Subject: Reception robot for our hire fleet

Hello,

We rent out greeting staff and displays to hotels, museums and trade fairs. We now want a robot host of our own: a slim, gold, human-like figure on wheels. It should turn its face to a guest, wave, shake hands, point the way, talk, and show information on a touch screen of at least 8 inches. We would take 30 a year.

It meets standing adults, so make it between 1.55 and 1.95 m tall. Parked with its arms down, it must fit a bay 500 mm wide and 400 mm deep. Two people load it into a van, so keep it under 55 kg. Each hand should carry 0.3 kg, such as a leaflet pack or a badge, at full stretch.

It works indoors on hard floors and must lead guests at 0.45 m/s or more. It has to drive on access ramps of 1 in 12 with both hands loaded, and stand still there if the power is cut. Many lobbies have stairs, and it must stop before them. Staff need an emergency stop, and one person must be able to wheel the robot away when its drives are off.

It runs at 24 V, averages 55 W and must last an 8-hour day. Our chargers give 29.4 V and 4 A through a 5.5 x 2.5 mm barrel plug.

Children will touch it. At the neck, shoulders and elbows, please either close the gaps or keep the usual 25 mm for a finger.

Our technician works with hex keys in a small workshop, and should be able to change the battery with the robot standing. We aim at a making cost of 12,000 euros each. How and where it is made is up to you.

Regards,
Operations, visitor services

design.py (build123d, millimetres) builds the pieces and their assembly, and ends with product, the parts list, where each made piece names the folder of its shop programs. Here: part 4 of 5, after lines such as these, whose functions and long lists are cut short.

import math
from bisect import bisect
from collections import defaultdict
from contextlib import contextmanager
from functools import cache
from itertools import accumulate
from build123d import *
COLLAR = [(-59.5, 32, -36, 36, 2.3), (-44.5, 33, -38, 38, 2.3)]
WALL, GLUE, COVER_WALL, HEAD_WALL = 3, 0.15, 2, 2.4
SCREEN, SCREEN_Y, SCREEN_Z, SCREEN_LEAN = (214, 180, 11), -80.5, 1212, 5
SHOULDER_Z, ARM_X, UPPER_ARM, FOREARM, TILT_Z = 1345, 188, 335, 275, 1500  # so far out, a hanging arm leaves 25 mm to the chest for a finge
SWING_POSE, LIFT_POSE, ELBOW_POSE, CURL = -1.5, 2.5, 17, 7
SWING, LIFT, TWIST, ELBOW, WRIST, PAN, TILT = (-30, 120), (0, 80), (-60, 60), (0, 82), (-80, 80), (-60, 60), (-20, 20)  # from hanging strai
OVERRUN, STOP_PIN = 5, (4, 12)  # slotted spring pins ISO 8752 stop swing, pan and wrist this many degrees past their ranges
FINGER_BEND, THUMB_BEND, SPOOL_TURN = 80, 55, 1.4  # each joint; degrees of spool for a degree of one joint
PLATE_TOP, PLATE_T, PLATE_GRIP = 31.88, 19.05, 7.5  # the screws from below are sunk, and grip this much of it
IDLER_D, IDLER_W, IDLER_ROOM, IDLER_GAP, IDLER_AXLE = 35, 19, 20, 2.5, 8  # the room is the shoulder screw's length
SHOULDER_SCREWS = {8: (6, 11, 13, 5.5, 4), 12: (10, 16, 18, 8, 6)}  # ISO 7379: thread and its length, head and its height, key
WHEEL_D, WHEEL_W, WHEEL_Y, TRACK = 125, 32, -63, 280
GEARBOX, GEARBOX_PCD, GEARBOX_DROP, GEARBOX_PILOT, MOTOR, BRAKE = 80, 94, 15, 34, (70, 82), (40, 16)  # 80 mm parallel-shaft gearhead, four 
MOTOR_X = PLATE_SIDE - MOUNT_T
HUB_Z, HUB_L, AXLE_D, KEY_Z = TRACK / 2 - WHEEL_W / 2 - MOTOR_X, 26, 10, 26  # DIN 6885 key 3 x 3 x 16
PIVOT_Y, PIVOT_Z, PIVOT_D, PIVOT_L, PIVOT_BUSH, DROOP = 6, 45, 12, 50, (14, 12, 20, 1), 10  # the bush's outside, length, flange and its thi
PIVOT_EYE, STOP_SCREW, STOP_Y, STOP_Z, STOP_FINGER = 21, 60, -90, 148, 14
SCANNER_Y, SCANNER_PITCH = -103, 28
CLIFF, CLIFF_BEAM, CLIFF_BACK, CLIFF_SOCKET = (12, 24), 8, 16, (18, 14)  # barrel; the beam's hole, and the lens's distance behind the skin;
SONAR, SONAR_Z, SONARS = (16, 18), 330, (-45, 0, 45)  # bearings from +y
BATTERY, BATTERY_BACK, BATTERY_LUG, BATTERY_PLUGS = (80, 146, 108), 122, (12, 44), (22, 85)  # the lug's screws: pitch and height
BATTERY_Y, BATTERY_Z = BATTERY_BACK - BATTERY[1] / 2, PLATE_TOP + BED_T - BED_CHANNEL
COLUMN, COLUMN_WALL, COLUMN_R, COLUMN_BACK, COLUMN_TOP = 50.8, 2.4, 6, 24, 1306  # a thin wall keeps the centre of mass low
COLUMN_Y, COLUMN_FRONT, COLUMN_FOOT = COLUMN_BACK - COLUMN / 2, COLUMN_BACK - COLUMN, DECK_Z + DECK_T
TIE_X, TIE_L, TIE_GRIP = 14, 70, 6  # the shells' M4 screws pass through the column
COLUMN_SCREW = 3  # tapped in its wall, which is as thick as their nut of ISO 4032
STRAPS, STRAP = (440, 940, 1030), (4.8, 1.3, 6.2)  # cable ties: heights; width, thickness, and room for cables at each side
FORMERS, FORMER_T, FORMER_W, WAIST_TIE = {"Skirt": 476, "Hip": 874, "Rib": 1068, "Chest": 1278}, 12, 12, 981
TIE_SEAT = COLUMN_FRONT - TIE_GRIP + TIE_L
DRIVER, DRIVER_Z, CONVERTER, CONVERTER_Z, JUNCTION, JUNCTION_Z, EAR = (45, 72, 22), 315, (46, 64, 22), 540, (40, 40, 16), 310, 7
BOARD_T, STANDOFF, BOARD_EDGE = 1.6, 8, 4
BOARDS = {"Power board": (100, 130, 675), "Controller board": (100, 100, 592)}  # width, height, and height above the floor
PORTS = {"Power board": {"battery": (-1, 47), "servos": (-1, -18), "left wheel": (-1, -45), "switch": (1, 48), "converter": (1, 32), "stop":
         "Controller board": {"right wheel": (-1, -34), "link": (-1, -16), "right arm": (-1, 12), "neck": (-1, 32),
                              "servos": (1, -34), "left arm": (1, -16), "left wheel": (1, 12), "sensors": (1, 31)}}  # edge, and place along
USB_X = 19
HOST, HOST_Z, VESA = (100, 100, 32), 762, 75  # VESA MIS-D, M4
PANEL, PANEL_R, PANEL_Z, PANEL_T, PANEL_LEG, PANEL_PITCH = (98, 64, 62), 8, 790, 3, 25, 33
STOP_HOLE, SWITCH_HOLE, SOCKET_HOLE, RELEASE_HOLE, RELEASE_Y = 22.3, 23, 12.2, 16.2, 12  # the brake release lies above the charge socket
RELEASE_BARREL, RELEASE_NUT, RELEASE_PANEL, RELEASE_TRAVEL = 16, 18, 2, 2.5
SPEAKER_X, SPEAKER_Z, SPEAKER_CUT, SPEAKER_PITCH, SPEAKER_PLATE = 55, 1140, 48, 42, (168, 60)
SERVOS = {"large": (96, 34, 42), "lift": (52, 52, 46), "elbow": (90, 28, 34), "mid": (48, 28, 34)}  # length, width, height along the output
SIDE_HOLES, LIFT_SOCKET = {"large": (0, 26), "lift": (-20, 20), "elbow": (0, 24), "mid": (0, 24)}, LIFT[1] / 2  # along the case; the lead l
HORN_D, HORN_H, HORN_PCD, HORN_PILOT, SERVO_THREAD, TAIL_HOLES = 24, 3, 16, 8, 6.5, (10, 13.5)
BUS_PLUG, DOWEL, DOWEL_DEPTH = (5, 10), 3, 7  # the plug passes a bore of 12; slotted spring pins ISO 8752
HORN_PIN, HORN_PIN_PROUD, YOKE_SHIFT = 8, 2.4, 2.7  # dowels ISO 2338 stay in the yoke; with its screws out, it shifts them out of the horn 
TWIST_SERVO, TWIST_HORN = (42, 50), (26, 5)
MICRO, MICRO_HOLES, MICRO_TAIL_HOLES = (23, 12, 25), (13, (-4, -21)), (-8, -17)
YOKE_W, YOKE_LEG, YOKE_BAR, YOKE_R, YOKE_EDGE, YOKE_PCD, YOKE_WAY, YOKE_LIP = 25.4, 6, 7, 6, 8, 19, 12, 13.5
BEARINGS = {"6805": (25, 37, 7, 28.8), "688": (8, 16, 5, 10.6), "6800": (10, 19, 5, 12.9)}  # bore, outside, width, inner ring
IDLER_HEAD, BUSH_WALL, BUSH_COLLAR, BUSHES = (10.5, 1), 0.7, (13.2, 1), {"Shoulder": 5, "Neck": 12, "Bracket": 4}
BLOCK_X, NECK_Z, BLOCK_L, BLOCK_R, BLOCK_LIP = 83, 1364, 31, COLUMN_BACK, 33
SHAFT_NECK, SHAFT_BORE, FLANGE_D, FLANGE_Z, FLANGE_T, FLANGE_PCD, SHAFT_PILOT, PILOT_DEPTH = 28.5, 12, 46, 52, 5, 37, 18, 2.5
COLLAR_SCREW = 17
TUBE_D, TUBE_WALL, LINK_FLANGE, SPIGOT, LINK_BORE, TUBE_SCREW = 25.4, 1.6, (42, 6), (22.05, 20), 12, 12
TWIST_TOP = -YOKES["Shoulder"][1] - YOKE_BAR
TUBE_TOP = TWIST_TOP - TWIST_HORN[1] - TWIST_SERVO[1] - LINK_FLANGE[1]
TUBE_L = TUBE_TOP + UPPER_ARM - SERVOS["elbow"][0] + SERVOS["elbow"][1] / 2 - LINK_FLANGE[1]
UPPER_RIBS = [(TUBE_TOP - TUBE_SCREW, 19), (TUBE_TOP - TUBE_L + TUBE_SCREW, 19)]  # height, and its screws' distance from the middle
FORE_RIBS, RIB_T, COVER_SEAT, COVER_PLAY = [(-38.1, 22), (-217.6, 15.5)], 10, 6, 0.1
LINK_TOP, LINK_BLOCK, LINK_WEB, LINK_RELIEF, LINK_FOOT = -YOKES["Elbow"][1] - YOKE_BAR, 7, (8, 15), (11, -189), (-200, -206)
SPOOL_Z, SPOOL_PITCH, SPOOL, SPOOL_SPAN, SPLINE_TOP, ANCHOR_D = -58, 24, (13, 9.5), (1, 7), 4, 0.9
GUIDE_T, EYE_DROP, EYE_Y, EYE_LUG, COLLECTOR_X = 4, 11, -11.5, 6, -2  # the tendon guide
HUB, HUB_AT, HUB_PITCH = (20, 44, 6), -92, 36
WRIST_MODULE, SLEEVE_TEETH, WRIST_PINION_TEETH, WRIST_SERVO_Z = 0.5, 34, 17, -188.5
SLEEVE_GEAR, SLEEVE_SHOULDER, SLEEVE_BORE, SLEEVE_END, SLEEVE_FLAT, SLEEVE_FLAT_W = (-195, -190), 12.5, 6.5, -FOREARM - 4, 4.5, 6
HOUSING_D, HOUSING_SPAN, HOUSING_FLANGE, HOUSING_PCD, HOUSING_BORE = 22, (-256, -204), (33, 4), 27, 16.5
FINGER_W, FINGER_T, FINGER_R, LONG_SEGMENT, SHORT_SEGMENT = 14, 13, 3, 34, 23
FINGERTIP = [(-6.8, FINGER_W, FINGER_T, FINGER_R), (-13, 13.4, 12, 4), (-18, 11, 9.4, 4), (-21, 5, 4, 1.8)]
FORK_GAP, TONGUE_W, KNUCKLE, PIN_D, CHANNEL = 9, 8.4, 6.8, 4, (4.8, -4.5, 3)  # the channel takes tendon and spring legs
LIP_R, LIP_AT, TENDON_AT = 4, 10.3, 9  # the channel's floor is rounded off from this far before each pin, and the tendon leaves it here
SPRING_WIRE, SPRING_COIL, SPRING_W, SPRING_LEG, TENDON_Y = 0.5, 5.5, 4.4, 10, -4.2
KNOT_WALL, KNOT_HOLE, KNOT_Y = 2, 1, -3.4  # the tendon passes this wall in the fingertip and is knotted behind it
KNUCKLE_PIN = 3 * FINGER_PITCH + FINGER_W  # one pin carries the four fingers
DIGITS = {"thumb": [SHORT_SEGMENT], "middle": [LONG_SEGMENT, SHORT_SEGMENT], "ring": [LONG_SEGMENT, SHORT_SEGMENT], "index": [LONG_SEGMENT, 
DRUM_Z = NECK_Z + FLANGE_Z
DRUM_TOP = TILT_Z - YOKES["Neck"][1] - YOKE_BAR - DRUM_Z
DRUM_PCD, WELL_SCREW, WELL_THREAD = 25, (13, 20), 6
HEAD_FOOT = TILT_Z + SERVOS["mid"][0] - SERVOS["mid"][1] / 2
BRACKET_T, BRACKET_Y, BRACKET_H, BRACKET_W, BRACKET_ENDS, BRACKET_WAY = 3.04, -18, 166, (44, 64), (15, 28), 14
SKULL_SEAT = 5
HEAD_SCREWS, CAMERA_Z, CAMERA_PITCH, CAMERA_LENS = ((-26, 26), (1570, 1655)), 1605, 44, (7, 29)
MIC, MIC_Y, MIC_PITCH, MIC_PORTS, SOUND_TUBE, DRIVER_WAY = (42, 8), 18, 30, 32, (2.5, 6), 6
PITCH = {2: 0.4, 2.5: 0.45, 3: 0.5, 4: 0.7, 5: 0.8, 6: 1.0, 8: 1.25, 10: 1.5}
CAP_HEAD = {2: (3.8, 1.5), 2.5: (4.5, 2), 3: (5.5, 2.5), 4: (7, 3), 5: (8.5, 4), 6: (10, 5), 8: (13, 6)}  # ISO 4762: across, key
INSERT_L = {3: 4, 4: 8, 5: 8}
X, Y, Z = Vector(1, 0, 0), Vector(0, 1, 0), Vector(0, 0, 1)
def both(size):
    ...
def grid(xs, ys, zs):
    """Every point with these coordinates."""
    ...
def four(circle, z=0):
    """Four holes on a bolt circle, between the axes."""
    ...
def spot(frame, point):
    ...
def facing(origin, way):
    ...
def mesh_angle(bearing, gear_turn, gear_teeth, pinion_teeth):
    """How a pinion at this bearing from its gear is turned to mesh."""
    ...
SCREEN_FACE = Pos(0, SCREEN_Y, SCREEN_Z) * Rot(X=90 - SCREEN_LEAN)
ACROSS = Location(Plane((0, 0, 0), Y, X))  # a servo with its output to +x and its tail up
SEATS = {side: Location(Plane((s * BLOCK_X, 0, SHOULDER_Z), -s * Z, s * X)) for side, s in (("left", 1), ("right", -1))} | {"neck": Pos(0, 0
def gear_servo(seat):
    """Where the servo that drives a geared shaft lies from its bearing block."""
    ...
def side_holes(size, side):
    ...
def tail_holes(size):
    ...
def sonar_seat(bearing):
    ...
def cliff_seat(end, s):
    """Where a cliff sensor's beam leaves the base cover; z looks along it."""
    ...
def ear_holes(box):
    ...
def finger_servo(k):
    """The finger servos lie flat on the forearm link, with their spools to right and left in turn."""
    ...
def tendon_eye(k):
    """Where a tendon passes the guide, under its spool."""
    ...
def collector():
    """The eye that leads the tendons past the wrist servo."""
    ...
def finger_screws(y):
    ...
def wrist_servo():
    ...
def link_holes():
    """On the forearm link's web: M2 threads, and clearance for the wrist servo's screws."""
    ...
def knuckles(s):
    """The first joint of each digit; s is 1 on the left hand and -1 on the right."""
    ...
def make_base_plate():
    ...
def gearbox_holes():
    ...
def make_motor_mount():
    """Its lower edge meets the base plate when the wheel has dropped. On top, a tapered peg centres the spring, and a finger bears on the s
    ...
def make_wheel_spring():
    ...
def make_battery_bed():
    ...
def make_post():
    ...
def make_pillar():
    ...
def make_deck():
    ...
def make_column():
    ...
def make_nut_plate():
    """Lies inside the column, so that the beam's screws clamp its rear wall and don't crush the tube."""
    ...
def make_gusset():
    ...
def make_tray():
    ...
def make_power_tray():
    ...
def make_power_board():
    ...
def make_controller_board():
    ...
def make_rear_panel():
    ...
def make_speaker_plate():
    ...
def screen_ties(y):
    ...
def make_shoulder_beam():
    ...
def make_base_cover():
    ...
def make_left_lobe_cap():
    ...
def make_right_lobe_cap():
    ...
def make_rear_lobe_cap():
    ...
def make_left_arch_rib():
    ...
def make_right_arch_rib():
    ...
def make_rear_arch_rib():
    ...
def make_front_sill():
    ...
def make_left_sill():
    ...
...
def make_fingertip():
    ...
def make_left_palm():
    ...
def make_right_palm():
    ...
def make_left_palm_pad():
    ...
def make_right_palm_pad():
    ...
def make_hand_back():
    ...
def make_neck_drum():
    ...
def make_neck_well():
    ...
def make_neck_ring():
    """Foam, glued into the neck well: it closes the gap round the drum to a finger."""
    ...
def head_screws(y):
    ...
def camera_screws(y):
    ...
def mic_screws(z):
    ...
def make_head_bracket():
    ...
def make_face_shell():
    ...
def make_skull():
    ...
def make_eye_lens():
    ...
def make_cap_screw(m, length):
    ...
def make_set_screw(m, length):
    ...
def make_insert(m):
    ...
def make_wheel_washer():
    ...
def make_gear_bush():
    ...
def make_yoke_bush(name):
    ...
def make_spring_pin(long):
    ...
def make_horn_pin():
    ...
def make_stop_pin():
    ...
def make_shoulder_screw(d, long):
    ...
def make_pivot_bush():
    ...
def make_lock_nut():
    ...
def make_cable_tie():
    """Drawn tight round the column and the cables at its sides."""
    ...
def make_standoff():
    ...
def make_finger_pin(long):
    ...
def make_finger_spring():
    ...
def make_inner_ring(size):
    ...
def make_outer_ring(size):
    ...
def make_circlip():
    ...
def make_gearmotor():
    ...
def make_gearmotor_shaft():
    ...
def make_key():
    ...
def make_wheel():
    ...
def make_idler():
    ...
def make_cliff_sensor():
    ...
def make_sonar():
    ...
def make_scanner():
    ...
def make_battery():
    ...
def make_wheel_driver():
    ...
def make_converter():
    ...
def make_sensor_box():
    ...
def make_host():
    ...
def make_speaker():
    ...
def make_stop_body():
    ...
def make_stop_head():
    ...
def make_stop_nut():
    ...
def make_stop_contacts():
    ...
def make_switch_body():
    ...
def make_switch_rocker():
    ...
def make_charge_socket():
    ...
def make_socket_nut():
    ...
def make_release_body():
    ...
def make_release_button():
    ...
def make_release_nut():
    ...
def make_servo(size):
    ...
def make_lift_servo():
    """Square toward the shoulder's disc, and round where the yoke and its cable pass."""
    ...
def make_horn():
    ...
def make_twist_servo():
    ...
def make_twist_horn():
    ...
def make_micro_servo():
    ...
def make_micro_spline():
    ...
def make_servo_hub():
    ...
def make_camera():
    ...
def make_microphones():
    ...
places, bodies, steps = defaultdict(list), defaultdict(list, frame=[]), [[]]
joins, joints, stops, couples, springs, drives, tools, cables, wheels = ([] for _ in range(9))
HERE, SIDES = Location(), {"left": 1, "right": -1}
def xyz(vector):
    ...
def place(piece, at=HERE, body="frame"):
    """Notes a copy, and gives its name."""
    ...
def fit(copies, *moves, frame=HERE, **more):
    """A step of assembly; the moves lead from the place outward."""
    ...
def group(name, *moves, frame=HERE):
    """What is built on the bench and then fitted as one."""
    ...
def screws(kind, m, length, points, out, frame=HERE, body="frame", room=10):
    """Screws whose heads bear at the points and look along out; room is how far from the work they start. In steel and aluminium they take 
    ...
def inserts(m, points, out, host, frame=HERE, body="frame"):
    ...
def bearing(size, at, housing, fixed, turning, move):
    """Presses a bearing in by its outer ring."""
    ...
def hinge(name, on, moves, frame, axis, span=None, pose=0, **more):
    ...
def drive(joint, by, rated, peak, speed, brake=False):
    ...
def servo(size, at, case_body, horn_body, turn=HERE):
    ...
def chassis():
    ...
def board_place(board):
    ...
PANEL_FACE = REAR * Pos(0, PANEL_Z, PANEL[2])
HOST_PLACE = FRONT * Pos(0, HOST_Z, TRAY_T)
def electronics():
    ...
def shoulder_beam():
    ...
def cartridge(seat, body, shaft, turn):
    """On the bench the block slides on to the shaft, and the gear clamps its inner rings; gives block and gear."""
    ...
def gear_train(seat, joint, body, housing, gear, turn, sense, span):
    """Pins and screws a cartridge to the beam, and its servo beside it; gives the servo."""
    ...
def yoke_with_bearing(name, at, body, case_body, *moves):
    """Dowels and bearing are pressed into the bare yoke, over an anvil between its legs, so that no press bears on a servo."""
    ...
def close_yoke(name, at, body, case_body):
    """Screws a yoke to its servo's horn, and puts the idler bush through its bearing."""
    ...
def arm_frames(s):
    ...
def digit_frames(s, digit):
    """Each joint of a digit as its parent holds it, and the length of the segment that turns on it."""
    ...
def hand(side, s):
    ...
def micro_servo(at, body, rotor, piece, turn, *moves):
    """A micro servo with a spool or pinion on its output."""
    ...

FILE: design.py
def forearm(side, s):
    at, body, wrist = arm_frames(s)[3], f"{side} forearm", f"{side} hand"
    fit(place("Forearm link", at, body))
    yoke_with_bearing("Elbow", at * ACROSS, body, f"{side} upper arm", 30 * Y)
    screws("Button", 3, 12, four(YOKE_PCD, LINK_TOP + YOKE_BAR), Z, at, body, room=35)
    joins.append([fit(place("Elbow guard", at, body), 60 * Z, frame=at), f"Elbow yoke-{len(places['Elbow yoke'])}", "press"])
    with group(f"{side} wrist bearing", -30 * Z, frame=at):
        housing = fit(place("Wrist housing", at, body))
        for z, way in ((HOUSING_SPAN[0], -Z), (HOUSING_SPAN[1] - BEARINGS["6800"][2], Z)):
            bearing("6800", at * Pos(0, 0, z), housing, body, wrist, way * 20)
        sleeve = fit(place("Wrist sleeve", at * Rot(Z=-90), wrist), 90 * Z, frame=at)  # it slides in; its shoulder and the hand's flange hold the inner rings between them
    screws("Cap", 2.5, 10, four(HOUSING_PCD, LINK_FOOT[1] - HOUSING_FLANGE[1]), -Z, at, body, room=70)
    seat, (x, y, _) = at * wrist_servo(), wrist_servo().position
    phase = Rot(Z=180 - mesh_angle(math.degrees(math.atan2(y, x)), -90, SLEEVE_TEETH, WRIST_PINION_TEETH))
    motor, pinion = micro_servo(seat, body, f"{side} wrist pinion", "Wrist pinion", phase, Vector(-x, y, 0) * 3)
    screws("Cap", 2, 12, [p + (LINK_WEB[1] - LINK_WEB[0]) * Y for p in link_holes()[1]], Y, at, body)

    for k, digit in enumerate(DIGITS):
        bed, spool = at * finger_servo(k), f"{side} {digit}"
        winder, _ = micro_servo(bed, body, spool + " spool", "Spool", HERE, 40 * (-X if k % 2 else X))
        hinge(spool, body, spool + " spool", bed, -Z if k % 2 else Z, (0, round((THUMB_BEND if digit == "thumb" else FINGER_BEND) * SPOOL_TURN * (len(DIGITS[digit]) + 1))))
        drive(spool, winder, 0.15, 0.45, 300)
    fit(place("Tendon guide", at, body), -30 * Y, frame=at)
    screws("Cap", 2, 20, finger_screws(LINK_WEB[0] - MICRO[1] - GUIDE_T), -Y, at, body)
    hub = at * Location(Plane((0, LINK_WEB[1], HUB_AT), -X, Y))
    fit(place("Servo hub", hub, body), 20 * Z, frame=hub)
    screws("Cap", 2, 12, grid(0, both(HUB_PITCH / 2), HUB[2]), Z, hub, body)

    with group(f"{side} hand", -40 * Z, frame=at):
        hand(side, s)
    fit(place("Set screw", at * facing((SLEEVE_FLAT + 10, 0, SET_SCREW_Z), X), wrist), 25 * X, frame=at)
    hinge(f"{side} wrist", body, wrist, at * Pos(0, 0, sum(HOUSING_SPAN) / 2), s * Z, WRIST)
    hinge(f"{side} wrist pinion", body, f"{side} wrist pinion", seat, -s * Z)
    couples.append({"follows": f"{side} wrist pinion", "drive": f"{side} wrist", "ratio": -SLEEVE_TEETH / WRIST_PINION_TEETH, "between": [pinion, sleeve]})
    drive(f"{side} wrist", motor, 0.28, 0.8, 90)


def covers(name, ribs, at, body):
    with group(f"{body} cover", -50 * Y, frame=at):
        front = fit(place(f"{name} front", at, body))
        inserts(3, cover_screws(ribs, 0), Y, front, at, body)
    fit(place(f"{name} back", at, body), 50 * Y, frame=at)
    screws("Cap", 3, 10, cover_screws(ribs, COVER_SEAT), Y, at, body, room=30)


def link_flange(at, body):
    """It is screwed to its servo before the tube is glued on."""
    flange = fit(place("Link flange", at, body), 35 * Z, frame=at)
    screws("Cap", 3, 12, link_flange_holes(LINK_FLANGE[1]), Z, at, body, room=25)
    return flange


def arm(side, s):
    shoulder, lifted, upper, fore, _ = arm_frames(s)
    swung, raised, twisted, bent = (f"{side} {name}" for name in ("shoulder", "yoke", "upper arm", "forearm"))
    fork, horn, elbow, turn = lifted * LIFT_SERVO * Rot(Z=180), upper * Pos(0, 0, TWIST_TOP), upper * Pos(0, 0, -UPPER_ARM) * ACROSS, -s * SWING_POSE
    with group(f"{side} arm", -250 * Y):
        yoke_with_bearing("Shoulder", fork, raised, swung)
        fit(place("Arm collar", lifted, raised), -30 * Z, frame=lifted)
        screws("Button", 3, 8, grid(0, both(COLLAR_SCREW), COLLAR[0][0]), -Z, lifted, raised)
        twist = fit([place("Twist servo", horn, twisted), place("Twist servo horn", horn, raised)], -20 * Z, frame=horn)
        screws("Button", 3, 12, four(YOKE_PCD, YOKE_BAR), Z, horn, raised, room=60)
        flanges = [link_flange(upper * Pos(0, 0, TUBE_TOP + LINK_FLANGE[1]) * Rot(Y=180), twisted)]
        tube = fit(place("Arm tube", upper * Pos(0, 0, TUBE_TOP - TUBE_L), twisted), -35 * Z, frame=upper)
        with group(f"{side} elbow servo", -35 * Z, frame=upper):
            bender = fit(servo("elbow", elbow, twisted, bent, Rot(Z=-ELBOW_POSE)))
            flanges.append(link_flange(upper * Pos(0, 0, TUBE_TOP - TUBE_L - LINK_FLANGE[1]), twisted))
        joins.extend([flange, tube, "glue"] for flange in flanges)
        screws("Button", 4, 6, grid(0, TUBE_D / 2, [z for z, _ in UPPER_RIBS]), Y, upper, twisted)
        with group(f"{side} forearm", YOKE_SHIFT * Z, -60 * Y, frame=fore * ACROSS):
            forearm(side, s)
        close_yoke("Elbow", fore * ACROSS, bent, twisted)

        threads, heads, cap_heads = bracket_holes()
        with group(f"{side} shoulder", -YOKE_SHIFT * Z, 90 * Y, frame=fork):
            lifter = fit(servo("lift", shoulder * LIFT_SERVO, swung, raised, Rot(Z=-LIFT_POSE)))
            fit(place("Shoulder bracket", shoulder, swung), -20 * X, frame=shoulder)
            screws("Cap", 3, 10, heads, -X, shoulder, swung, room=40)
            shaft = fit(place("Hollow shaft", SEATS[side] * Rot(Z=turn), swung), -25 * X, frame=shoulder)
            screws("Cap", 4, 12, [p - FLANGE_T * X for p in threads], -X, shoulder, swung, room=55)
        close_yoke("Shoulder", fork, raised, swung)
        with group(f"{side} cap", 110 * Z, frame=shoulder):
            cap = fit(place("Shoulder cap", shoulder * Rot(Z=-90), swung))
            inserts(3, [p + 6 * X for p in cap_heads], -X, cap, shoulder, swung)
        screws("Cap", 3, 10, cap_heads, -X, shoulder, swung, room=60)
        geared = cartridge(side, swung, shaft, turn)
        covers("Upper arm", UPPER_RIBS, upper, twisted)
        covers("Forearm", FORE_RIBS, fore, bent)
    hinge(f"{side} lift", swung, raised, shoulder, -Y, LIFT, LIFT_POSE)
    hinge(f"{side} twist", raised, twisted, horn, s * Z, TWIST)
    hinge(f"{side} elbow", twisted, bent, fore, -X, ELBOW, ELBOW_POSE)
    drive(f"{side} swing", gear_train(side, f"{side} swing", swung, *geared, turn, -s, (SWING, SWING_POSE)), 9.5, 20, 45)
    drive(f"{side} lift", lifter, 8, 16, 45)
    drive(f"{side} twist", twist, 4, 8, 60)
    drive(f"{side} elbow", bender, 2.5, 5, 60)


CAMERA_PLACE = Location(Plane((0, BRACKET_Y - BRACKET_T - STANDOFF, CAMERA_Z), X, -Y))


def neck_and_head():
    tilt, drum = Pos(0, 0, TILT_Z) * ACROSS, Pos(0, 0, DRUM_Z)
    with group("neck", -120 * Y):
        shaft = fit(place("Hollow shaft", SEATS["neck"], "neck"))
        fit(place("Neck drum", drum, "neck"), 40 * Z)
        screws("Cap", 4, 10, four(FLANGE_PCD, -FLANGE_T), -Z, drum, "neck", room=55)
        yoke_with_bearing("Neck", tilt, "neck", "head", 30 * Y)
        screws("Button", 3, 12, four(DRUM_PCD, DRUM_TOP + YOKE_BAR), Z, drum, "neck", room=70)
        geared = cartridge("neck", "neck", shaft, 0)
    drive("pan", gear_train("neck", "pan", "neck", *geared, 0, 1, (PAN,)), 2.2, 7, 60)

    foot = Pos(0, 0, HEAD_FOOT)
    with group("head frame", -YOKE_SHIFT * Z, 50 * Y, frame=tilt):
        nodder = fit(servo("mid", tilt, "head", "neck"))
        bracket = fit(place("Head bracket", foot, "head"), 20 * Z)
        screws("Cap", 3, 8, link_flange_holes(BRACKET_T), Z, foot, "head", room=BRACKET_H)
        with group("camera", -30 * Y):
            fit(place("Camera", CAMERA_PLACE, "head"))
            fit([place("Standoff", facing(p, Y), "head") for p in camera_screws(CAMERA_PLACE.position.Y)], 20 * Y)
        screws("Cap", 3, 8, camera_screws(BRACKET_Y), Y, body="head", room=50)
        joins.append([fit(place("Bracket bush", facing(Vector(0, BRACKET_Y, CAMERA_Z), Y), "head"), 20 * Y), bracket, "press"])
        fit(place("Microphones", foot * Pos(0, MIC_Y, BRACKET_H), "head"), 20 * Z)
        screws("Cap", 3, 8, mic_screws(BRACKET_H + 4), Z, foot, "head")
    close_yoke("Neck", tilt, "neck", "head")
    with group("face", -120 * Y):
        face = fit(place("Face", body="head"))
        joins.append([fit(place("Eye lens", body="head"), 90 * Y), face, "glue"])
        inserts(3, head_screws(BRACKET_Y - BRACKET_T), Y, face, body="head")
    fit(place("Skull", body="head"), 120 * Y)
    screws("Cap", 3, 12, head_screws(BRACKET_Y + SKULL_SEAT), Y, body="head", room=80)
    hinge("tilt", "neck", "head", tilt, Z, TILT)
    drive("tilt", nodder, 1.2, 4, 45)


def shell(name, side, formers):
    with group(name.lower(), 260 * side * Y):
        half = fit(place(name))
        for station in formers:
            rib = fit(place(f"{station} former {'front' if side < 0 else 'back'}"), -120 * side * Y)
            joins.append([rib, half, "glue"])
            if side < 0:
                inserts(4, ties(COLUMN_FRONT, FORMERS[station]), Y, rib)
        if name == "Back":
            joins.append([fit(place("Speaker duct"), -120 * Y), half, "glue"])


def dress():
    with group("waist front", -200 * Y):
        inserts(4, ties(COLUMN_FRONT, WAIST_TIE), Y, fit(place("Waist front")))
    fit(place("Waist back"), 200 * Y)
    shell("Hip front", -1, ("Skirt", "Hip"))
    shell("Hip back", 1, ("Skirt", "Hip"))
    shell("Chest", -1, ("Rib", "Chest"))
    with group("screen", -120 * Y):
        fit(place("Screen housing", SCREEN_FACE))
        fit(place("Display", SCREEN_FACE), 40 * Z, frame=SCREEN_FACE)
        inserts(4, screen_ties(COLUMN_FRONT), Y, fit(place("Screen mount"), -30 * Z, frame=SCREEN_FACE))
        screws("Cap", 4, 10, grid(both(VESA / 2), both(VESA / 2), -SCREEN[2] - WALL), -Z, SCREEN_FACE, room=45)
    screws("Cap", 4, 60, screen_ties(COLUMN_BACK), Y)
    shell("Back", 1, ("Rib", "Chest"))
    screws("Cap", 4, TIE_L, ties(TIE_SEAT, [*FORMERS.values(), WAIST_TIE]), Y, room=60)


# ================================================================ cables and tendons, all

def on(body, frame, *points):
    return [(body, spot(frame, p)) for p in points]


def fixed(*points, s=1):
    return [("frame", Vector(s * x, y, z)) for x, y, z in points]


def cable(d, corners, finish="black rubber"):
    """A cable along straight runs, with its corners rounded to 3.5 diameters."""
    points = [p for _, p in corners]
    runs = [b - a for a, b in zip(points, points[1:])]
    wanted = [0, *(3.5 * d * math.tan(math.radians(u.get_angle(v)) / 2) for u, v in zip(runs, runs[1:])), 0]
    through = [(corners[0][0], points[0], runs[0])]
    for k, (body, p) in enumerate(corners[1:-1], 1):
        back = wanted[k] * min(1, *(0.98 * runs[j].length / (wanted[j] + wanted[j + 1] + 1e-6) for j in (k - 1, k)))
        through += [(body, p - runs[k - 1].normalized() * back, runs[k - 1]), (body, p + runs[k].normalized() * back, runs[k])] if back > 0.3 else [(body, p, runs[k - 1] + runs[k])]
    through.append((corners[-1][0], points[-1], runs[-1]))
    cables.append({"d": d, "finish": finish, "through": [[body, xyz(p), xyz(way.normalized())] for body, p, way in through]})


def port(board, name, out=20, along=0):
    """The first run from a plug on a board's edge."""
    side, y = PORTS[board][name]
    edge = BOARDS[board][0] / 2
    return on("frame", board_place(board), (side * (edge - 2), y + along, BOARD_T + 3), (side * (edge - 2 + out), y + along, BOARD_T + 3))


def host_port(x, end, out=20):
    return on("frame", HOST_PLACE, (x, end * (HOST[1] / 2 - 4), 12), (x, end * (HOST[1] / 2 - 4 + out), 12))


def strapped(d, y, rising=False):
    """A cable's run along the column's side: down through the lowest tie, or up through the others."""
    return [(COLUMN / 2 + d / 2 + 0.1, y, z) for z in ((STRAPS[1] - 14, STRAPS[2] + 14) if rising else (STRAPS[0] + 20, STRAPS[0] - 20))]


def to_battery(x):
    """Through the rear arch to the pack's plugs, which lie behind the door."""
    z = BATTERY_Z + BATTERY_PLUGS[1]
    return [(x, 100, 215), (x, 152, 178), (x, 152, z), (x, BATTERY_BACK - 6, z)]


def body_wiring():
    power, control = BOARDS
    plug, panel, side_x, socket_y = BATTERY_PLUGS[0], PANEL_FACE.position.Y, CONVERTER[0] / 2 - 3, COLUMN_BACK + 10
    driver_x, driver_top, driver_foot = COLUMN / 2 + 12, DRIVER_Z + DRIVER[1] / 2 - 3, DRIVER_Z - DRIVER[1] / 2 + 3
    for k, finish in enumerate(("black rubber", "red rubber")):  # 4 mm2 each
        cable(4.5, port(power, "battery", 26 + 5 * k, 7.2 * k - 3.6)
              + fixed((66 + 5 * k, 16, 560), (52 + 5 * k, 13, 505), *strapped(4.5, 10.8 + 4.7 * k), (56 + 5 * k, 20, 375), (56 + 5 * k, 26, 290), (32 + 5 * k, 66, 250), *to_battery(plug - 2.5 + 5 * k)), finish)
    cable(4, fixed((PANEL_PITCH, panel - 18, PANEL_Z - RELEASE_Y), (PANEL_PITCH, 44, PANEL_Z - RELEASE_Y), (62, 18, 745), (56, 8, 510), *strapped(4, 6.3), (56, 13, 375), (56, 16, 280), (-10, 66, 245), *to_battery(-plug)), "red rubber")
    cable(4, port(power, "switch", 22) + fixed((64, 34, 765), (PANEL_PITCH, 34, PANEL_Z), (PANEL_PITCH, panel - 24, PANEL_Z), s=-1), "red rubber")
    for k, x in enumerate(PANEL_PITCH + tab for tab in both(4)):  # to the brake release's outer tabs
        z = PANEL_Z + RELEASE_Y
        cable(1.6, port(power, "switch", 11 - 2 * k, 3.5 + 2 * k) + fixed((-56 + 2 * k, 29, 770), (-42 + 2 * k, 29, z + 1 - 2 * k), (x, 29, z + 1 - 2 * k), (x, panel - 32, z)), "red rubber")
    cable(4, port(power, "stop", 30) + fixed((76, 34, PANEL_Z - 20), (52, panel - 39, PANEL_Z + 5), (19, panel - 39, PANEL_Z + 5), s=-1), "yellow rubber")
    cable(5, port(power, "servos", 24) + port(control, "servos", 24)[::-1], "red rubber")
    cable(4, port(power, "link", 18) + port(control, "link", 18)[::-1], "grey rubber")
    low, high = (CONVERTER_Z + z for z in both(16))
    cable(4, port(power, "converter", 24) + fixed((76, 24, 640), (60, socket_y, high), (side_x, socket_y, high), s=-1), "red rubber")
    cable(4, fixed((side_x, socket_y, high), (46, socket_y, high), (80, -10, 635), (72, -44, 689)) + host_port(38, -1, 24)[::-1], "red rubber")
    stud = CONVERTER_Z + ear_holes(CONVERTER)[0].Y
    cable(2, fixed((side_x, socket_y, low), (36, socket_y, low), (36, COLUMN_BACK + 4.5, stud), (CAP_HEAD[COLUMN_SCREW][0] / 2, COLUMN_BACK + 4.5, stud), s=-1), "green rubber")  # bonds the frame to 0 V
    for side, s in SIDES.items():
        front, back, motor_x = COLUMN_Y - 12.5, COLUMN_Y + 12.5, MOTOR_X - 62.5
        cable(5, port(power, f"{side} wheel", 22) + fixed((64, -8, 505), *strapped(5, -15), (driver_x, front, 385), (driver_x, front, driver_top), s=s), "red rubber")
        cable(4, port(control, f"{side} wheel", 20) + fixed((64, -12, 535), (44, 1, 500), *strapped(4, 1), (driver_x, back, 385), (driver_x, back, driver_top), s=s), "grey rubber")
        cable(6, fixed((driver_x, front, driver_foot), (driver_x, front, 250), (74, -74, 225), s=s)
              + on(f"{side} suspension", HERE, *grid(s * motor_x, WHEEL_Y, (150, WHEEL_D / 2 + GEARBOX_DROP + MOTOR[0] / 2 - 4))))  # its bow pays out as the wheel drops
        cable(3, host_port(*((38, 1) if s > 0 else (-19, 1)), 24) + fixed((46, -30, 866), (44, -22, 895), *strapped(3, -17, True), (50, -22, SPEAKER_Z - 40), (SPEAKER_X, -22, SPEAKER_Z), (SPEAKER_X, -5, SPEAKER_Z), s=s), "grey rubber")
    cable(4, host_port(USB_X, -1, 34) + on("frame", board_place(control), (USB_X, BOARDS[control][1] / 2 + 22, BOARD_T + 5), (USB_X, BOARDS[control][1] / 2 - 2, BOARD_T + 5)), "grey rubber")
    cable(3.5, host_port(-38, -1, 24) + fixed((76, -42, 689), (80, -4, 645), (56, -4, 540), *strapped(3.5, -5), (56, -4, 380), (56, -10, 300), (76, -40, 215), (72, -42, 160), (14, -38, 140),
                                             (14, -38, PLATE_TOP + 6), (14, SCANNER_Y + 16, PLATE_TOP + 6), s=-1), "grey rubber")
    cable(5, host_port(19, 1, 24) + fixed((32, -40, 866), (36, -12, 898), *strapped(5, -9, True), (34, -18, 1100), (34, -18, SCREEN_Z), (20, -46, SCREEN_Z)) + on("frame", SCREEN_FACE, (14, 1, -SCREEN[2] - 8)))

def sensor_wiring():
    """One cable runs from the controller board to the sensor box, and a lead from there to each sonar and cliff sensor."""
    y, edge, top = COLUMN_BACK + 7.5, JUNCTION[0] / 2 - 3, JUNCTION_Z + JUNCTION[1] / 2 - 3
    cable(4.5, port("Controller board", "sensors", 25) + fixed((70, -6, 560), (50, -5, 500), *strapped(4.5, -5), (46, -2, 398), (46, 36, 388), (10, y, 374), (10, y, top)), "grey rubber")
    for bearing in SONARS:
        s, back = math.copysign(1, bearing), on("frame", sonar_seat(bearing), *grid(0, 0, (3 - SONAR[1], -SONAR[1] - (12 if bearing else 8))))
        cable(2.5, back + (fixed((edge + 12, y, JUNCTION_Z + 12), (edge, y, JUNCTION_Z + 12), s=s) if bearing else fixed((-4, 50, 362), (-10, y, 362), (-10, y, top))), "grey rubber")
    for end, z, way in (("front", JUNCTION_Z - 12, [(56, -24, 462), (70, -14, 425), (78, 6, 360), (74, 38, JUNCTION_Z - 12), (40, 36, JUNCTION_Z - 12)]),
                        ("rear", JUNCTION_Z, [(58, 24, 462), (66, 24, 425), (68, 32, 360), (66, 36, JUNCTION_Z), (40, y, JUNCTION_Z)])):
        for s in both(1):
            tail = on("frame", cliff_seat(end, s) * Pos(0, 0, -CLIFF_BACK - CLIFF[1]), (0, 0, 3), (0, 0, -12))
            cable(2.5, tail + fixed(*way, (edge, y, z), s=s), "grey rubber")


def neck_wiring():
    pan, (_, wide, _) = SEATS["neck"] * gear_servo("neck"), SERVOS["mid"]
    x, y, z = pan.position
    cable(4, port("Controller board", "neck", 18) + fixed((64, -14, 730), (42, -4, 880), *strapped(4, 0, True), (42, -20, 1100), (36, -24, 1200), s=-1) + fixed((x + 4, -24, z), (x, y - wide / 2 + 3, z)))
    top, bow = DRUM_Z + DRUM_TOP + YOKE_BAR, 36  # the tilt servo's lead bows out behind the chin, and pays out as the head looks up
    cable(4, on("frame", pan, tail_holes("mid")[0].Y * Y - 3 * Y) + fixed((2.2, 2, z), (2.2, 0, NECK_Z)) + on("neck", HERE, (2.2, 0, top + 6)) + on("head", HERE, (2.2, -bow, TILT_Z - 22), (1, -bow, TILT_Z), (0, 3 - wide / 2, TILT_Z)))
    cable(4, host_port(-38, 1, 24) + fixed((36, -36, 880), *strapped(4, -9, True), (33, -16, 1180), (31, -16, COLUMN_TOP + 20), (2.2, -10, COLUMN_TOP + 24), (2.2, 0, NECK_Z - 14), s=-1)
          + on("neck", HERE, (-2.2, 0, top + 6)) + on("head", HERE, (-6, -26, TILT_Z - 24), (-8, -38, TILT_Z + 10)) + on("head", CAMERA_PLACE, (0, -40, 9), (0, -10, 9)), "grey rubber")
    cable(3, on("head", HERE, CAMERA_PLACE.position, (0, MIC_Y, CAMERA_Z), (0, MIC_Y, HEAD_FOOT + BRACKET_H)), "grey rubber")


def arm_wiring(side, s):
    shoulder, lifted, upper, fore, palm = arm_frames(s)
    swung, raised, twisted, bent, wrist = (f"{side} {name}" for name in ("shoulder", "yoke", "upper arm", "forearm", "hand"))
    x, y, z = (SEATS["left"] * gear_servo("left")).position
    side_socket, tail_socket = SERVOS["large"][1] / 2 - 3, tail_holes("large")[0].Y - 3
    cable(4, port("Controller board", f"{side} arm", 22) + fixed((68, -14, 720), (56, 0, 870), *strapped(4, 8, True), (60, -28, 1100), (x + 5, -26, 1230), (x, -30, z), (x, y - side_socket, z), s=s))
    cable(4, fixed((x, y, z - tail_socket), (x, y, z - tail_socket - 20), (x + 10, -22, z - tail_socket - 20), (x + 10, -22, SHOULDER_Z - 14), (x + 11, 0, SHOULDER_Z), (BLOCK_X + 10, 0, SHOULDER_Z), s=s)
          + on(swung, shoulder, (3 - SERVOS["lift"][1] / 2, 0, 0)))
    socket, bend = ((-r * Z).rotate(Axis.Y, -LIFT_SOCKET) for r in (SERVOS["lift"][1] / 2 - 6, SERVOS["lift"][1] / 2 + 10))  # the twist servo's own lead lies in an S that turns over as the arm lifts
    cable(3, on(swung, shoulder, socket, bend) + on(raised, lifted, (0, 0, -bend.length), (0, 0, TWIST_TOP - 20)))
    cable(4, on(twisted, upper, (0, 0, TUBE_TOP + LINK_FLANGE[1] + 3), (0, 0, tail_holes("elbow")[0].Y - 3 - UPPER_ARM)))
    loop = [(0, 24, 0), (-12, 23, 9), (-12, 22, 26), (12, 22, 26), (12, 21, -2)]  # lies behind the elbow's servo, and pays out the 35 mm that closing the elbow takes
    cable(3, on(twisted, upper * Pos(0, 0, -UPPER_ARM), (0, SERVOS["elbow"][1] / 2 - 3, 0), *loop) + on(bent, fore, (0, 20, -24), (0, 20, -52), (0, LINK_WEB[1] + 3, HUB_AT + HUB[1] / 2)))

    for k, seat in enumerate([finger_servo(k) for k in range(len(DIGITS))] + [wrist_servo()]):  # the hub's six leads go round the link's edges
        way, start, end = -1 if k % 2 else 1, HUB_AT + 10 - 10 * (k // 2), seat.position.Z + (8 if k < len(DIGITS) else 12)
        lane, face = way * (16 + k // 2 * 0.8), MICRO[2] / 2 if k < len(DIGITS) else MICRO[1] / 2 - seat.position.X
        cable(1.2, on(bent, fore, (way * (HUB[0] / 2 - 1), LINK_WEB[1] + 3, start), (lane, LINK_WEB[1] + 3 - k // 2, start), (lane, 11, end + math.copysign(2, start - end)), (way * 18, 1, end), (way * face, 0, end)), "grey rubber")

    for k, digit in enumerate(DIGITS):
        eye, chain, lane = tendon_eye(k), digit_frames(s, digit), (2 * X).rotate(Axis.Z, 72 * k + 90)
        corners = on(f"{side} {digit} spool", fore, (eye.X, LINK_WEB[0] - MICRO[1] / 2 - SPOOL[1] / 2 - 0.3, eye.Z + EYE_DROP))
        passes = [eye] + [collector() + lane * 0.4] * (k < len(DIGITS) - 1)
        corners += on(bent, fore, *[p + z * Z for p in passes for z in both(-EYE_LUG / 2 - 0.5)])
        corners += on(wrist, fore, lane + (SLEEVE_GEAR[1] + 1) * Z, lane + (SLEEVE_END - 12) * Z)
        if digit != "thumb":
            across = knuckles(s)[digit].position.X
            corners += on(wrist, palm, (across * 0.25, -2, -42), (across * 0.9, -2, -62))
        for j, (joint, long) in enumerate(chain):
            corners += on(f"{side} {digit} {j}" if j else wrist, joint, *[(0, TENDON_Y, 24 if digit == "thumb" else 17)] * (j == 0), (0, TENDON_Y, TENDON_AT))
            corners += on(f"{side} {digit} {j + 1}", joint * Rot(X=-CURL), (0, TENDON_Y, -TENDON_AT), *[(0, KNOT_Y, -LIP_AT), (0, KNOT_Y, FINGERTIP[1][0])] * (long == 0))
        cable(0.6, corners, "white plastic")  # braided UHMWPE line, 450 N, which slides on nylon and bears tight bends


def wiring():
    body_wiring()
    sensor_wiring()
    neck_wiring()
    arm_wiring("left", 1)
    arm_wiring("right", -1)


# ================================================================ what each piece is

ALU, SHEET_ALU, STEEL, C45, FREE_STEEL = "aluminium 6061-T6", "aluminium 5052-H32", "mild steel S235", "steel C45", "free-cutting steel 11SMnPb30"
GOLD, BLACK, SILVER = "#e0b26a paint", "black paint", "#b9bec4 paint"
MADE = [(STEEL, "dark grey paint", ["Base plate", "Motor mount", "Battery bed", "Pillar", "Deck", "Column", "Gusset"]),
        (STEEL, "zinc steel", ["Nut plate"]),
        (FREE_STEEL, "zinc steel", ["Post"]),
        ("spring steel", "zinc steel", ["Wheel spring"]),
        (FREE_STEEL, "blackened steel", ["Bearing spacer", "Idler bush"]),
        (C45, "blackened steel", ["Hollow shaft", "Gear", "Pinion", "Wrist sleeve"]),
        ("brass C360", "brass", ["Wrist pinion"]),
        ("acetal (POM)", "white plastic", ["Spool"]),
        (ALU, "anodised aluminium", ["Shoulder beam", "Bearing block", "Shoulder yoke", "Elbow yoke", "Neck yoke", "Link flange", "Arm tube", "Forearm link", "Wrist housing", "Wrist flange", "Neck drum"]),
        (ALU, BLACK, ["Shoulder bracket"]),
        (SHEET_ALU, "aluminium", ["Tray", "Power tray", "Speaker plate", "Head bracket"]),
        ("FR4", "green plastic", list(BOARDS)),
        ("ABS", GOLD, ["Base cover", "Left lobe cap", "Right lobe cap", "Rear lobe cap", "Hip front", "Hip back", "Chest", "Back"]),
        ("ABS", "black plastic", ["Front sill", "Left sill", "Right sill", "Rear sill", "Left arch rib", "Right arch rib", "Rear arch rib", *[f"{name} former {side}" for name in FORMERS for side in ("front", "back")]]),
        ("ABS", BLACK, ["Screen housing"]),
        ("PA12", GOLD, ["Waist front", "Waist back", "Face", "Skull", "Shoulder cap", "Upper arm front", "Upper arm back", "Forearm front", "Forearm back", "Left palm pad", "Right palm pad"]),
        ("PA12", BLACK, ["Neck well", "Arm collar", "Elbow guard", "Screen mount", "Rear panel"]),
        ("PA12", "#3c3c3e paint", ["Hand back"]),
        ("PA12", SILVER, ["Left palm", "Right palm"]),
        ("PA12", "white plastic", ["Long segment", "Short segment", "Fingertip", "Tendon guide"]),
        ("PA12", "black plastic", ["Speaker duct", "Knee ring"]),
        ("resin", "#2a2418 plastic", ["Eye lens"])]


def threads(m, points, way, depth, male=False, pitch=None):
    return [{"male": male, "d": m, "pitch": pitch or PITCH[m], "from": xyz(p), "to": xyz(Vector(p) + way * depth)} for p in points]


def unit(name, material, finish, grams, tapped_holes=(), **more):
    return {"bought": name, "material": material, "finish": finish, "grams": grams, **({"threads": list(tapped_holes)} if tapped_holes else {}), **more}


def bus_servo(size, name, grams):
    case = threads(3, side_holes(size, -1), X, SERVO_THREAD) + threads(4, [(0, 0, -SERVOS[size][2] / 2)], Z, 7)
    if size != "lift":
        case += threads(3, side_holes(size, 1), -X, SERVO_THREAD) + threads(3, tail_holes(size), -Y, SERVO_THREAD)
    return {f"{size.title()} servo": unit(name, "aluminium", BLACK, grams, case), f"{size.title()} servo horn": unit(name, "steel", "steel", 16, threads(3, four(HORN_PCD), -Z, 4.5))}


def shoulder_screw(d, long, grams):
    m, thread = SHOULDER_SCREWS[d][:2]
    return unit(f"shoulder screw {d} x {long}, M{m}, ISO 7379, 12.9", "alloy steel 12.9", "blackened steel", grams, threads(m, [(0, 0, 0)], -Z, thread, True))


def bought():
    gearmotor = "brushless gear motor 24 V 60 W 3000 rpm, 36:1, 80 square, with Hall sensors and a spring-applied brake 24 V 3 W, 0.06 N m at the motor"
    stop, switch = "emergency stop, latching mushroom 40 for a 22.3 hole, two NC contacts 24 V 3 A", "round rocker switch, hole 23, on-off, 10 A at 24 V DC"
    socket = "charge socket for a 5.5 x 2.5 barrel plug, two tags, 30 V 5 A, with its M12 nut"
    release = "panel push button 16 mm, momentary, flush, 3 A"
    twist = "hollow-shaft bus servo 24 V 12 W, gearbox 100:1, 4 N m rated, 8 N m stall, 330 degrees, absolute encoder, own output bearing, with a plugged lead through its shaft, shorts its windings without supply"
    micro = "micro bus servo 7.4 V 2 W, metal gears, 0.15 N m rated, 0.45 N m stall, 360 degrees, 21-tooth spline"
    origin = [(0, 0, 0)]
    return {"Gearmotor": unit(gearmotor, "aluminium", "black paint", 2100, threads(5, gearbox_holes(), -Z, 10)),
            "Gearmotor shaft": unit(gearmotor, "steel", "steel", 35, threads(4, [(0, 0, HUB_Z + HUB_L - 0.5)], -Z, 10)),
            "Key": unit("parallel key DIN6885 A 3 x 3 x 16, steel C45", "steel C45", "bright steel", 1.1),
            "Wheel": unit("drive wheel 125 x 32, polyurethane tyre on aluminium, keyed bore 10, 80 kg", "polyurethane", "dark grey rubber", 420),
            "Wheel washer": unit("large washer ISO7093 M4, 4.3 x 12 x 1", "steel", "zinc steel", 0.8),
            "Omni wheel": unit("double omni wheel 35 x 19, polyurethane rollers on a nylon hub, plain bore 8, 15 kg rolling, 25 kg standing", "polyurethane", "dark grey rubber", 22),
            "Axle screw 20": shoulder_screw(IDLER_AXLE, IDLER_ROOM, 15), "Pivot screw": shoulder_screw(PIVOT_D, PIVOT_L, 67),
            "Pivot bush": unit("flanged plain bush 12 x 14 x 12, flange 20, plastic", "pom", "grey plastic", 0.94), "Stop screw": {"bought": f"ISO4026 M8x{STOP_SCREW}"}, "Lock nut": {"bought": "ISO4032 M8"},
            "Cliff sensor": unit("laser time-of-flight sensor 12 mm, class 1, 5 V 30 mA, 100 Hz, on while the floor is within 40 mm of its taught distance", "pbt", "black plastic", 5),
            "Sonar": unit("ultrasonic range sensor 16 mm, 5 V 15 mA, 0.05 to 2.5 m, 75 degree beam, face painted to match", "pbt", GOLD, 5),
            "Sensor box": unit("passive sensor distribution box 5 V, seven keyed ports, each with its own core in the trunk socket", "pa6", "black plastic", 30),
            "Scanner": unit("laser scanner 5 V 1 W, 12 m, USB", "PC", "black plastic", 47, threads(3, grid(both(SCANNER_PITCH / 2), 0, 0), Z, 8)),
            "Battery": unit("lithium battery pack 24 V 20 Ah, 30 A steady, in a steel case with a fixing lug, with protection circuit, thermistor and 40 A fuse, and a charge port with a 5 A fuse of its own", "steel", "blue paint", 3500),
            "Wheel driver": unit("brushless motor driver 24 V 8 A, Hall inputs, speed and direction inputs with a set ramp, coasts without supply, terminals for the holding brake", "aluminium", BLACK, 130),
            "Converter": unit("DC-DC converter 24 V to 12 V 5 A", "aluminium", "aluminium", 120),
            "Host": unit("fanless host computer 12 V 15 W, quad-core, with 2 x 5 W amplifier", "aluminium", "dark grey paint", 420, threads(4, grid(both(VESA / 2), both(VESA / 2), 0), Z, 7)),
            "Display": unit("touch display 9.7 inch 12 V 6 W, USB-C for supply, picture and touch, VESA 75", "glass", "#060606 plastic", 520, threads(4, grid(both(VESA / 2), both(VESA / 2), WALL - SCREEN[2]), Z, 5.5)),
            "Speaker": unit("loudspeaker 2 inch, square flange with a foam gasket, 4 ohm 5 W", "zinc steel", "black paint", 106),
            "Camera": unit("stereo camera 1280 x 720, USB 5 V 1.5 W, with a hub port", "ABS", "black plastic", 35, threads(3, grid(both(CAMERA_PITCH / 2), 0, 0), Z, 7)),
            "Microphones": unit("ring of four microphones in a rubber boot, USB 5 V 0.5 W", "ABS", "black plastic", 18),
            "Stop button": unit(stop, "pa6", "yellow plastic", 14, threads(22, [(0, 0, -13)], Z, 12.5, True, 1.5)), "Stop head": unit(stop, "pa6", "red plastic", 14),
            "Stop nut": unit(stop, "pa6", "grey plastic", 4, threads(22, [(0, 0, -PANEL_T)], -Z, 6, False, 1.5)), "Stop contacts": unit(stop, "pa6", "grey plastic", 28),
            "Main switch": unit(switch, "pa6", "black plastic", 6), "Switch rocker": unit(switch, "pc", "black plastic", 2.5),
            "Charge socket": unit(socket, "pa6", "black plastic", 2.6, threads(12, origin, -Z, 14, True, 1)),
            "Socket nut": unit(socket, "brass", "nickel", 2, threads(12, [(0, 0, -PANEL_T)], -Z, 4.3, False, 1)),
            "Brake release": unit(release, "stainless steel", "steel", 13.7, threads(RELEASE_BARREL, origin, -Z, 15, True, 1)), "Release button": unit(release, "stainless steel", "steel", 2.3),
            "Release nut": unit(release, "brass", "nickel", 2.4, threads(RELEASE_BARREL, [(0, 0, -RELEASE_PANEL)], -Z, 3, False, 1)),
            **bus_servo("large", "bus servo 24 V 25 W, gearbox 300:1, 5 N m rated, 10.5 N m at its current limit, 330 degrees, absolute encoder, shorts its windings without supply", 325),
            **bus_servo("lift", "joint servo 24 V 40 W, frameless motor and strain wave gear 100:1, 8 N m rated, 16 N m at its current limit, absolute encoder, bus, shorts its windings without supply", 365),
            **bus_servo("elbow", "bus servo 24 V 15 W, gearbox 300:1, 2.5 N m rated, 5 N m at its current limit, 330 degrees, absolute encoder, shorts its windings without supply", 195),
            **bus_servo("mid", "bus servo 24 V 10 W, steel gears 250:1, 1.2 N m rated, 4 N m stall, 330 degrees, absolute encoder", 95),
            "Twist servo": unit(twist, "aluminium", BLACK, 170, threads(3, link_flange_holes(-TWIST_HORN[1] - TWIST_SERVO[1]), Z, SERVO_THREAD)),
            "Twist servo horn": unit(twist, "steel", "steel", 30, threads(3, four(YOKE_PCD), -Z, SERVO_THREAD)),
            "Micro servo": unit(micro, "aluminium", "dark blue paint", 15, threads(2, grid(0, MICRO[0] - MICRO[1] / 2, MICRO_TAIL_HOLES), -Y, 5.5)),
            "Micro servo spline": unit(micro, "steel", "steel", 1.3, threads(2, [(0, 0, SPLINE_TOP)], -Z, 4)),
            "Servo hub": unit("servo bus hub with converter 24 V to 7.4 V 5 A, 8 A peak, six ports", "PC", "black plastic", 9),
            "Standoff": unit("brass board spacer 8 high, M3 stud and M3 thread", "brass", "brass", 1.8, threads(3, origin, -Z, 6, True) + threads(3, [(0, 0, STANDOFF)], -Z, 6)),
            "Circlip": unit("spiral retaining ring without lugs for a 37 bore, 1.5 thick, groove 39 x 1.6", "spring steel", "oiled spring steel", 4.2),
            "Finger spring": unit(f"torsion spring {SPRING_WIRE} x {SPRING_COIL}, music wire, 7.5 coils, legs {SPRING_LEG}, preloaded 100 degrees", "spring steel", "zinc steel", 0.23, flexible=True),
            **{name: unit(f"hinge pin {PIN_D} x {long} with one end knurled to {PIN_D + 0.3}, for plastics", "aluminium", "aluminium", round(0.034 * long, 2)) for name, long in (("Finger pin", FINGER_W), ("Knuckle pin", KNUCKLE_PIN))},
            **{f"Spring pin {DOWEL}x{long}": unit(f"slotted spring pin ISO 8752 {DOWEL} x {long}, heavy duty, 6.32 kN", "spring steel", "oiled spring steel", round(0.033 * long, 2), flexible=True) for long in (12, 16)},
            "Gear bush": unit(f"split nylon cable bush with barbed ribs for a {SHAFT_BORE} hole, 9 long", "pa6", "white nylon", 0.3),
            **{f"{name} bush": unit(f"split nylon cable bush with collar and barbed ribs for a {YOKE_WAY} hole, {long} long", "pa6", "white nylon", 0.3) for name, long in BUSHES.items()},
            "Cable tie": unit("nylon harness tie, 4.8 wide, drawn round the square column", "pa66", "natural white nylon", 2),
            "Stop pin": unit(f"slotted spring pin ISO 8752 {STOP_PIN[0]} x {STOP_PIN[1]}, heavy duty, 11.24 kN", "spring steel", "oiled spring steel", 0.72, flexible=True),
            "Horn pin": {"bought": f"ISO2338 {DOWEL}x{HORN_PIN}"}, "Set screw": {"bought": "ISO4026 M4x10"},
            "Neck ring": unit("ring of closed-cell polyurethane foam, cut to a template and trimmed flush with the neck well", "polyurethane", "dark grey rubber", 8),
            **{f"Insert M{m}": {"bought": f"INSERT M{m}x{long}"} for m, long in INSERT_L.items()},
            **{f"Bearing {size} {half} ring": {"bought": f"BEARING {size}"} for size in BEARINGS for half in ("inner", "outer")},
            **{name: {"bought": f"{standard} {name.split()[-1]}"} for kind, standard in (("Cap screw", "ISO4762"), ("Button screw", "ISO7380")) for name in places if name.startswith(kind)}}


def grip(side, part):
    """Closes a hand by this part of its range."""
    return {j["name"]: round(part * j["range"][1]) for j in joints if j["name"] in [f"{side} {digit}" for digit in DIGITS]}


def build():
    chassis()
    electronics()
    shoulder_beam()
    for side, s in SIDES.items():
        arm(side, s)
    neck_and_head()
    dress()
    wiring()


if __name__ == "__main__":
    build()
    assembly = Compound(children=[
        *[at * make_base_plate() for at in places["Base plate"]],  # Base plate
        *[at * make_idler() for at in places["Omni wheel"]],  # Omni wheel
        *[at * make_shoulder_screw(IDLER_AXLE, IDLER_ROOM) for at in places["Axle screw 20"]],  # Axle screw 20
        *[at * make_cliff_sensor() for at in places["Cliff sensor"]],  # Cliff sensor
        *[at * make_battery_bed() for at in places["Battery bed"]],  # Battery bed
        *[at * make_scanner() for at in places["Scanner"]],  # Scanner
        *[at * make_post() for at in places["Post"]],  # Post
        *[at * make_gearmotor() for at in places["Gearmotor"]],  # Gearmotor
        *[at * make_gearmotor_shaft() for at in places["Gearmotor shaft"]],  # Gearmotor shaft
        *[at * make_motor_mount() for at in places["Motor mount"]],  # Motor mount
        *[at * make_key() for at in places["Key"]],  # Key
        *[at * make_wheel() for at in places["Wheel"]],  # Wheel
        *[at * make_wheel_washer() for at in places["Wheel washer"]],  # Wheel washer
        *[at * make_pillar() for at in places["Pillar"]],  # Pillar
        *[at * make_pivot_bush() for at in places["Pivot bush"]],  # Pivot bush
        *[at * make_shoulder_screw(PIVOT_D, PIVOT_L) for at in places["Pivot screw"]],  # Pivot screw
        *[at * make_wheel_spring() for at in places["Wheel spring"]],  # Wheel spring
        *[at * make_deck() for at in places["Deck"]],  # Deck
        *[at * make_column() for at in places["Column"]],  # Column
        *[at * make_gusset() for at in places["Gusset"]],  # Gusset
        *[at * make_wheel_driver() for at in places["Wheel driver"]],  # Wheel driver
        *[at * make_sensor_box() for at in places["Sensor box"]],  # Sensor box
        *[at * make_set_screw(8, STOP_SCREW) for at in places["Stop screw"]],  # Stop screw
        *[at * make_lock_nut() for at in places["Lock nut"]],  # Lock nut
        *[at * make_base_cover() for at in places["Base cover"]],  # Base cover
        *[at * make_knee_ring() for at in places["Knee ring"]],  # Knee ring
        *[at * make_front_sill() for at in places["Front sill"]],  # Front sill
        *[at * make_insert(5) for at in places["Insert M5"]],  # Insert M5
        *[at * make_left_sill() for at in places["Left sill"]],  # Left sill
        *[at * make_right_sill() for at in places["Right sill"]],  # Right sill
        *[at * make_sonar() for at in places["Sonar"]],  # Sonar
        *[at * make_battery() for at in places["Battery"]],  # Battery
        *[at * make_left_lobe_cap() for at in places["Left lobe cap"]],  # Left lobe cap
        *[at * make_left_arch_rib() for at in places["Left arch rib"]],  # Left arch rib
        *[at * make_right_lobe_cap() for at in places["Right lobe cap"]],  # Right lobe cap
        *[at * make_right_arch_rib() for at in places["Right arch rib"]],  # Right arch rib
        *[at * make_rear_lobe_cap() for at in places["Rear lobe cap"]],  # Rear lobe cap
        *[at * make_rear_arch_rib() for at in places["Rear arch rib"]],  # Rear arch rib
        *[at * make_rear_sill() for at in places["Rear sill"]],  # Rear sill
        *[at * make_tray() for at in places["Tray"]],  # Tray
        *[at * make_host() for at in places["Host"]],  # Host
        *[at * make_standoff() for at in places["Standoff"]],  # Standoff
        *[at * make_controller_board() for at in places["Controller board"]],  # Controller board
        *[at * make_power_tray() for at in places["Power tray"]],  # Power tray
        *[at * make_power_board() for at in places["Power board"]],  # Power board
        *[at * make_converter() for at in places["Converter"]],  # Converter
        *[at * make_rear_panel() for at in places["Rear panel"]],  # Rear panel
        *[at * make_switch_body() for at in places["Main switch"]],  # Main switch
        *[at * make_switch_rocker() for at in places["Switch rocker"]],  # Switch rocker
        *[at * make_charge_socket() for at in places["Charge socket"]],  # Charge socket
        *[at * make_socket_nut() for at in places["Socket nut"]],  # Socket nut
        *[at * make_release_body() for at in places["Brake release"]],  # Brake release
        *[at * make_release_button() for at in places["Release button"]],  # Release button
        *[at * make_release_nut() for at in places["Release nut"]],  # Release nut
        *[at * make_stop_body() for at in places["Stop button"]],  # Stop button
        *[at * make_stop_head() for at in places["Stop head"]],  # Stop head
        *[at * make_stop_nut() for at in places["Stop nut"]],  # Stop nut
        *[at * make_stop_contacts() for at in places["Stop contacts"]],  # Stop contacts
        *[at * make_speaker_plate() for at in places["Speaker plate"]],  # Speaker plate
        *[at * make_speaker() for at in places["Speaker"]],  # Speaker
        *[at * make_cable_tie() for at in places["Cable tie"]],  # Cable tie
        *[at * make_nut_plate() for at in places["Nut plate"]],  # Nut plate
        *[at * make_shoulder_beam() for at in places["Shoulder beam"]],  # Shoulder beam
        *[at * make_shoulder_yoke() for at in places["Shoulder yoke"]],  # Shoulder yoke
        *[at * make_yoke_bush("Shoulder") for at in places["Shoulder bush"]],  # Shoulder bush
        *[at * make_outer_ring("688") for at in places["Bearing 688 outer ring"]],  # Bearing 688 outer ring
        *[at * make_inner_ring("688") for at in places["Bearing 688 inner ring"]],  # Bearing 688 inner ring
        *[at * make_arm_collar() for at in places["Arm collar"]],  # Arm collar
        *[at * make_twist_servo() for at in places["Twist servo"]],  # Twist servo
        *[at * make_twist_horn() for at in places["Twist servo horn"]],  # Twist servo horn
        *[at * make_link_flange() for at in places["Link flange"]],  # Link flange
        *[at * make_arm_tube() for at in places["Arm tube"]],  # Arm tube
        *[at * make_servo("elbow") for at in places["Elbow servo"]],  # Elbow servo
        *[at * make_horn() for at in places["Elbow servo horn"]],  # Elbow servo horn
        *[at * make_forearm_link() for at in places["Forearm link"]],  # Forearm link
        *[at * make_elbow_yoke() for at in places["Elbow yoke"]],  # Elbow yoke
        *[at * make_elbow_guard() for at in places["Elbow guard"]],  # Elbow guard
        *[at * make_wrist_housing() for at in places["Wrist housing"]],  # Wrist housing
        *[at * make_outer_ring("6800") for at in places["Bearing 6800 outer ring"]],  # Bearing 6800 outer ring
        *[at * make_inner_ring("6800") for at in places["Bearing 6800 inner ring"]],  # Bearing 6800 inner ring
        *[at * make_wrist_sleeve() for at in places["Wrist sleeve"]],  # Wrist sleeve
        *[at * make_micro_servo() for at in places["Micro servo"]],  # Micro servo
        *[at * make_micro_spline() for at in places["Micro servo spline"]],  # Micro servo spline
        *[at * make_wrist_pinion() for at in places["Wrist pinion"]],  # Wrist pinion
        *[at * make_spool() for at in places["Spool"]],  # Spool
        *[at * make_tendon_guide() for at in places["Tendon guide"]],  # Tendon guide
        *[at * make_servo_hub() for at in places["Servo hub"]],  # Servo hub
        *[at * make_left_palm() for at in places["Left palm"]],  # Left palm
        *[at * make_insert(3) for at in places["Insert M3"]],  # Insert M3
        *[at * make_wrist_flange() for at in places["Wrist flange"]],  # Wrist flange
        *[at * make_left_palm_pad() for at in places["Left palm pad"]],  # Left palm pad
        *[at * make_finger_spring() for at in places["Finger spring"]],  # Finger spring
        *[at * make_short_segment() for at in places["Short segment"]],  # Short segment
        *[at * make_fingertip() for at in places["Fingertip"]],  # Fingertip
        *[at * make_finger_pin(FINGER_W) for at in places["Finger pin"]],  # Finger pin
        *[at * make_long_segment() for at in places["Long segment"]],  # Long segment
        *[at * make_finger_pin(KNUCKLE_PIN) for at in places["Knuckle pin"]],  # Knuckle pin
        *[at * make_hand_back() for at in places["Hand back"]],  # Hand back
        *[at * make_cap_screw(3, 20) for at in places["Cap screw M3x20"]],  # Cap screw M3x20
        *[at * make_set_screw(4, 10) for at in places["Set screw"]],  # Set screw
        *[at * make_horn_pin() for at in places["Horn pin"]],  # Horn pin
        *[at * make_stop_pin() for at in places["Stop pin"]],  # Stop pin
        *[at * make_idler_bush() for at in places["Idler bush"]],  # Idler bush
        *[at * make_lift_servo() for at in places["Lift servo"]],  # Lift servo
        *[at * make_horn() for at in places["Lift servo horn"]],  # Lift servo horn
        *[at * make_shoulder_bracket() for at in places["Shoulder bracket"]],  # Shoulder bracket
        *[at * make_hollow_shaft() for at in places["Hollow shaft"]],  # Hollow shaft
        *[at * make_shoulder_cap() for at in places["Shoulder cap"]],  # Shoulder cap
        *[at * make_bearing_block() for at in places["Bearing block"]],  # Bearing block
        *[at * make_outer_ring("6805") for at in places["Bearing 6805 outer ring"]],  # Bearing 6805 outer ring
        *[at * make_inner_ring("6805") for at in places["Bearing 6805 inner ring"]],  # Bearing 6805 inner ring
        *[at * make_bearing_spacer() for at in places["Bearing spacer"]],  # Bearing spacer
        *[at * make_circlip() for at in places["Circlip"]],  # Circlip
        *[at * make_gear() for at in places["Gear"]],  # Gear
        *[at * make_spring_pin(16) for at in places["Spring pin 3x16"]],  # Spring pin 3x16
        *[at * make_gear_bush() for at in places["Gear bush"]],  # Gear bush
        *[at * make_upper_arm_front() for at in places["Upper arm front"]],  # Upper arm front
        *[at * make_upper_arm_back() for at in places["Upper arm back"]],  # Upper arm back
        *[at * make_forearm_front() for at in places["Forearm front"]],  # Forearm front
        *[at * make_forearm_back() for at in places["Forearm back"]],  # Forearm back
        *[at * make_spring_pin(12) for at in places["Spring pin 3x12"]],  # Spring pin 3x12
        *[at * make_servo("large") for at in places["Large servo"]],  # Large servo
        *[at * make_horn() for at in places["Large servo horn"]],  # Large servo horn
        *[at * make_pinion() for at in places["Pinion"]],  # Pinion
        *[at * make_right_palm() for at in places["Right palm"]],  # Right palm
        *[at * make_right_palm_pad() for at in places["Right palm pad"]],  # Right palm pad
        *[at * make_neck_drum() for at in places["Neck drum"]],  # Neck drum
        *[at * make_neck_yoke() for at in places["Neck yoke"]],  # Neck yoke
        *[at * make_yoke_bush("Neck") for at in places["Neck bush"]],  # Neck bush
        *[at * make_yoke_bush("Bracket") for at in places["Bracket bush"]],  # Bracket bush
        *[at * make_neck_well() for at in places["Neck well"]],  # Neck well
        *[at * make_neck_ring() for at in places["Neck ring"]],  # Neck ring
        *[at * make_servo("mid") for at in places["Mid servo"]],  # Mid servo
        *[at * make_horn() for at in places["Mid servo horn"]],  # Mid servo horn

        *[at * make_head_bracket() for at in places["Head bracket"]],  # Head bracket
        *[at * make_camera() for at in places["Camera"]],  # Camera
        *[at * make_microphones() for at in places["Microphones"]],  # Microphones
        *[at * make_face_shell() for at in places["Face"]],  # Face
        *[at * make_eye_lens() for at in places["Eye lens"]],  # Eye lens
        *[at * make_skull() for at in places["Skull"]],  # Skull
        *[at * make_waist_front() for at in places["Waist front"]],  # Waist front
        *[at * make_insert(4) for at in places["Insert M4"]],  # Insert M4
        *[at * make_waist_back() for at in places["Waist back"]],  # Waist back
        *[at * make_hip_front() for at in places["Hip front"]],  # Hip front
        *[at * make_skirt_former_front() for at in places["Skirt former front"]],  # Skirt former front
        *[at * make_hip_former_front() for at in places["Hip former front"]],  # Hip former front
        *[at * make_hip_back() for at in places["Hip back"]],  # Hip back
        *[at * make_skirt_former_back() for at in places["Skirt former back"]],  # Skirt former back
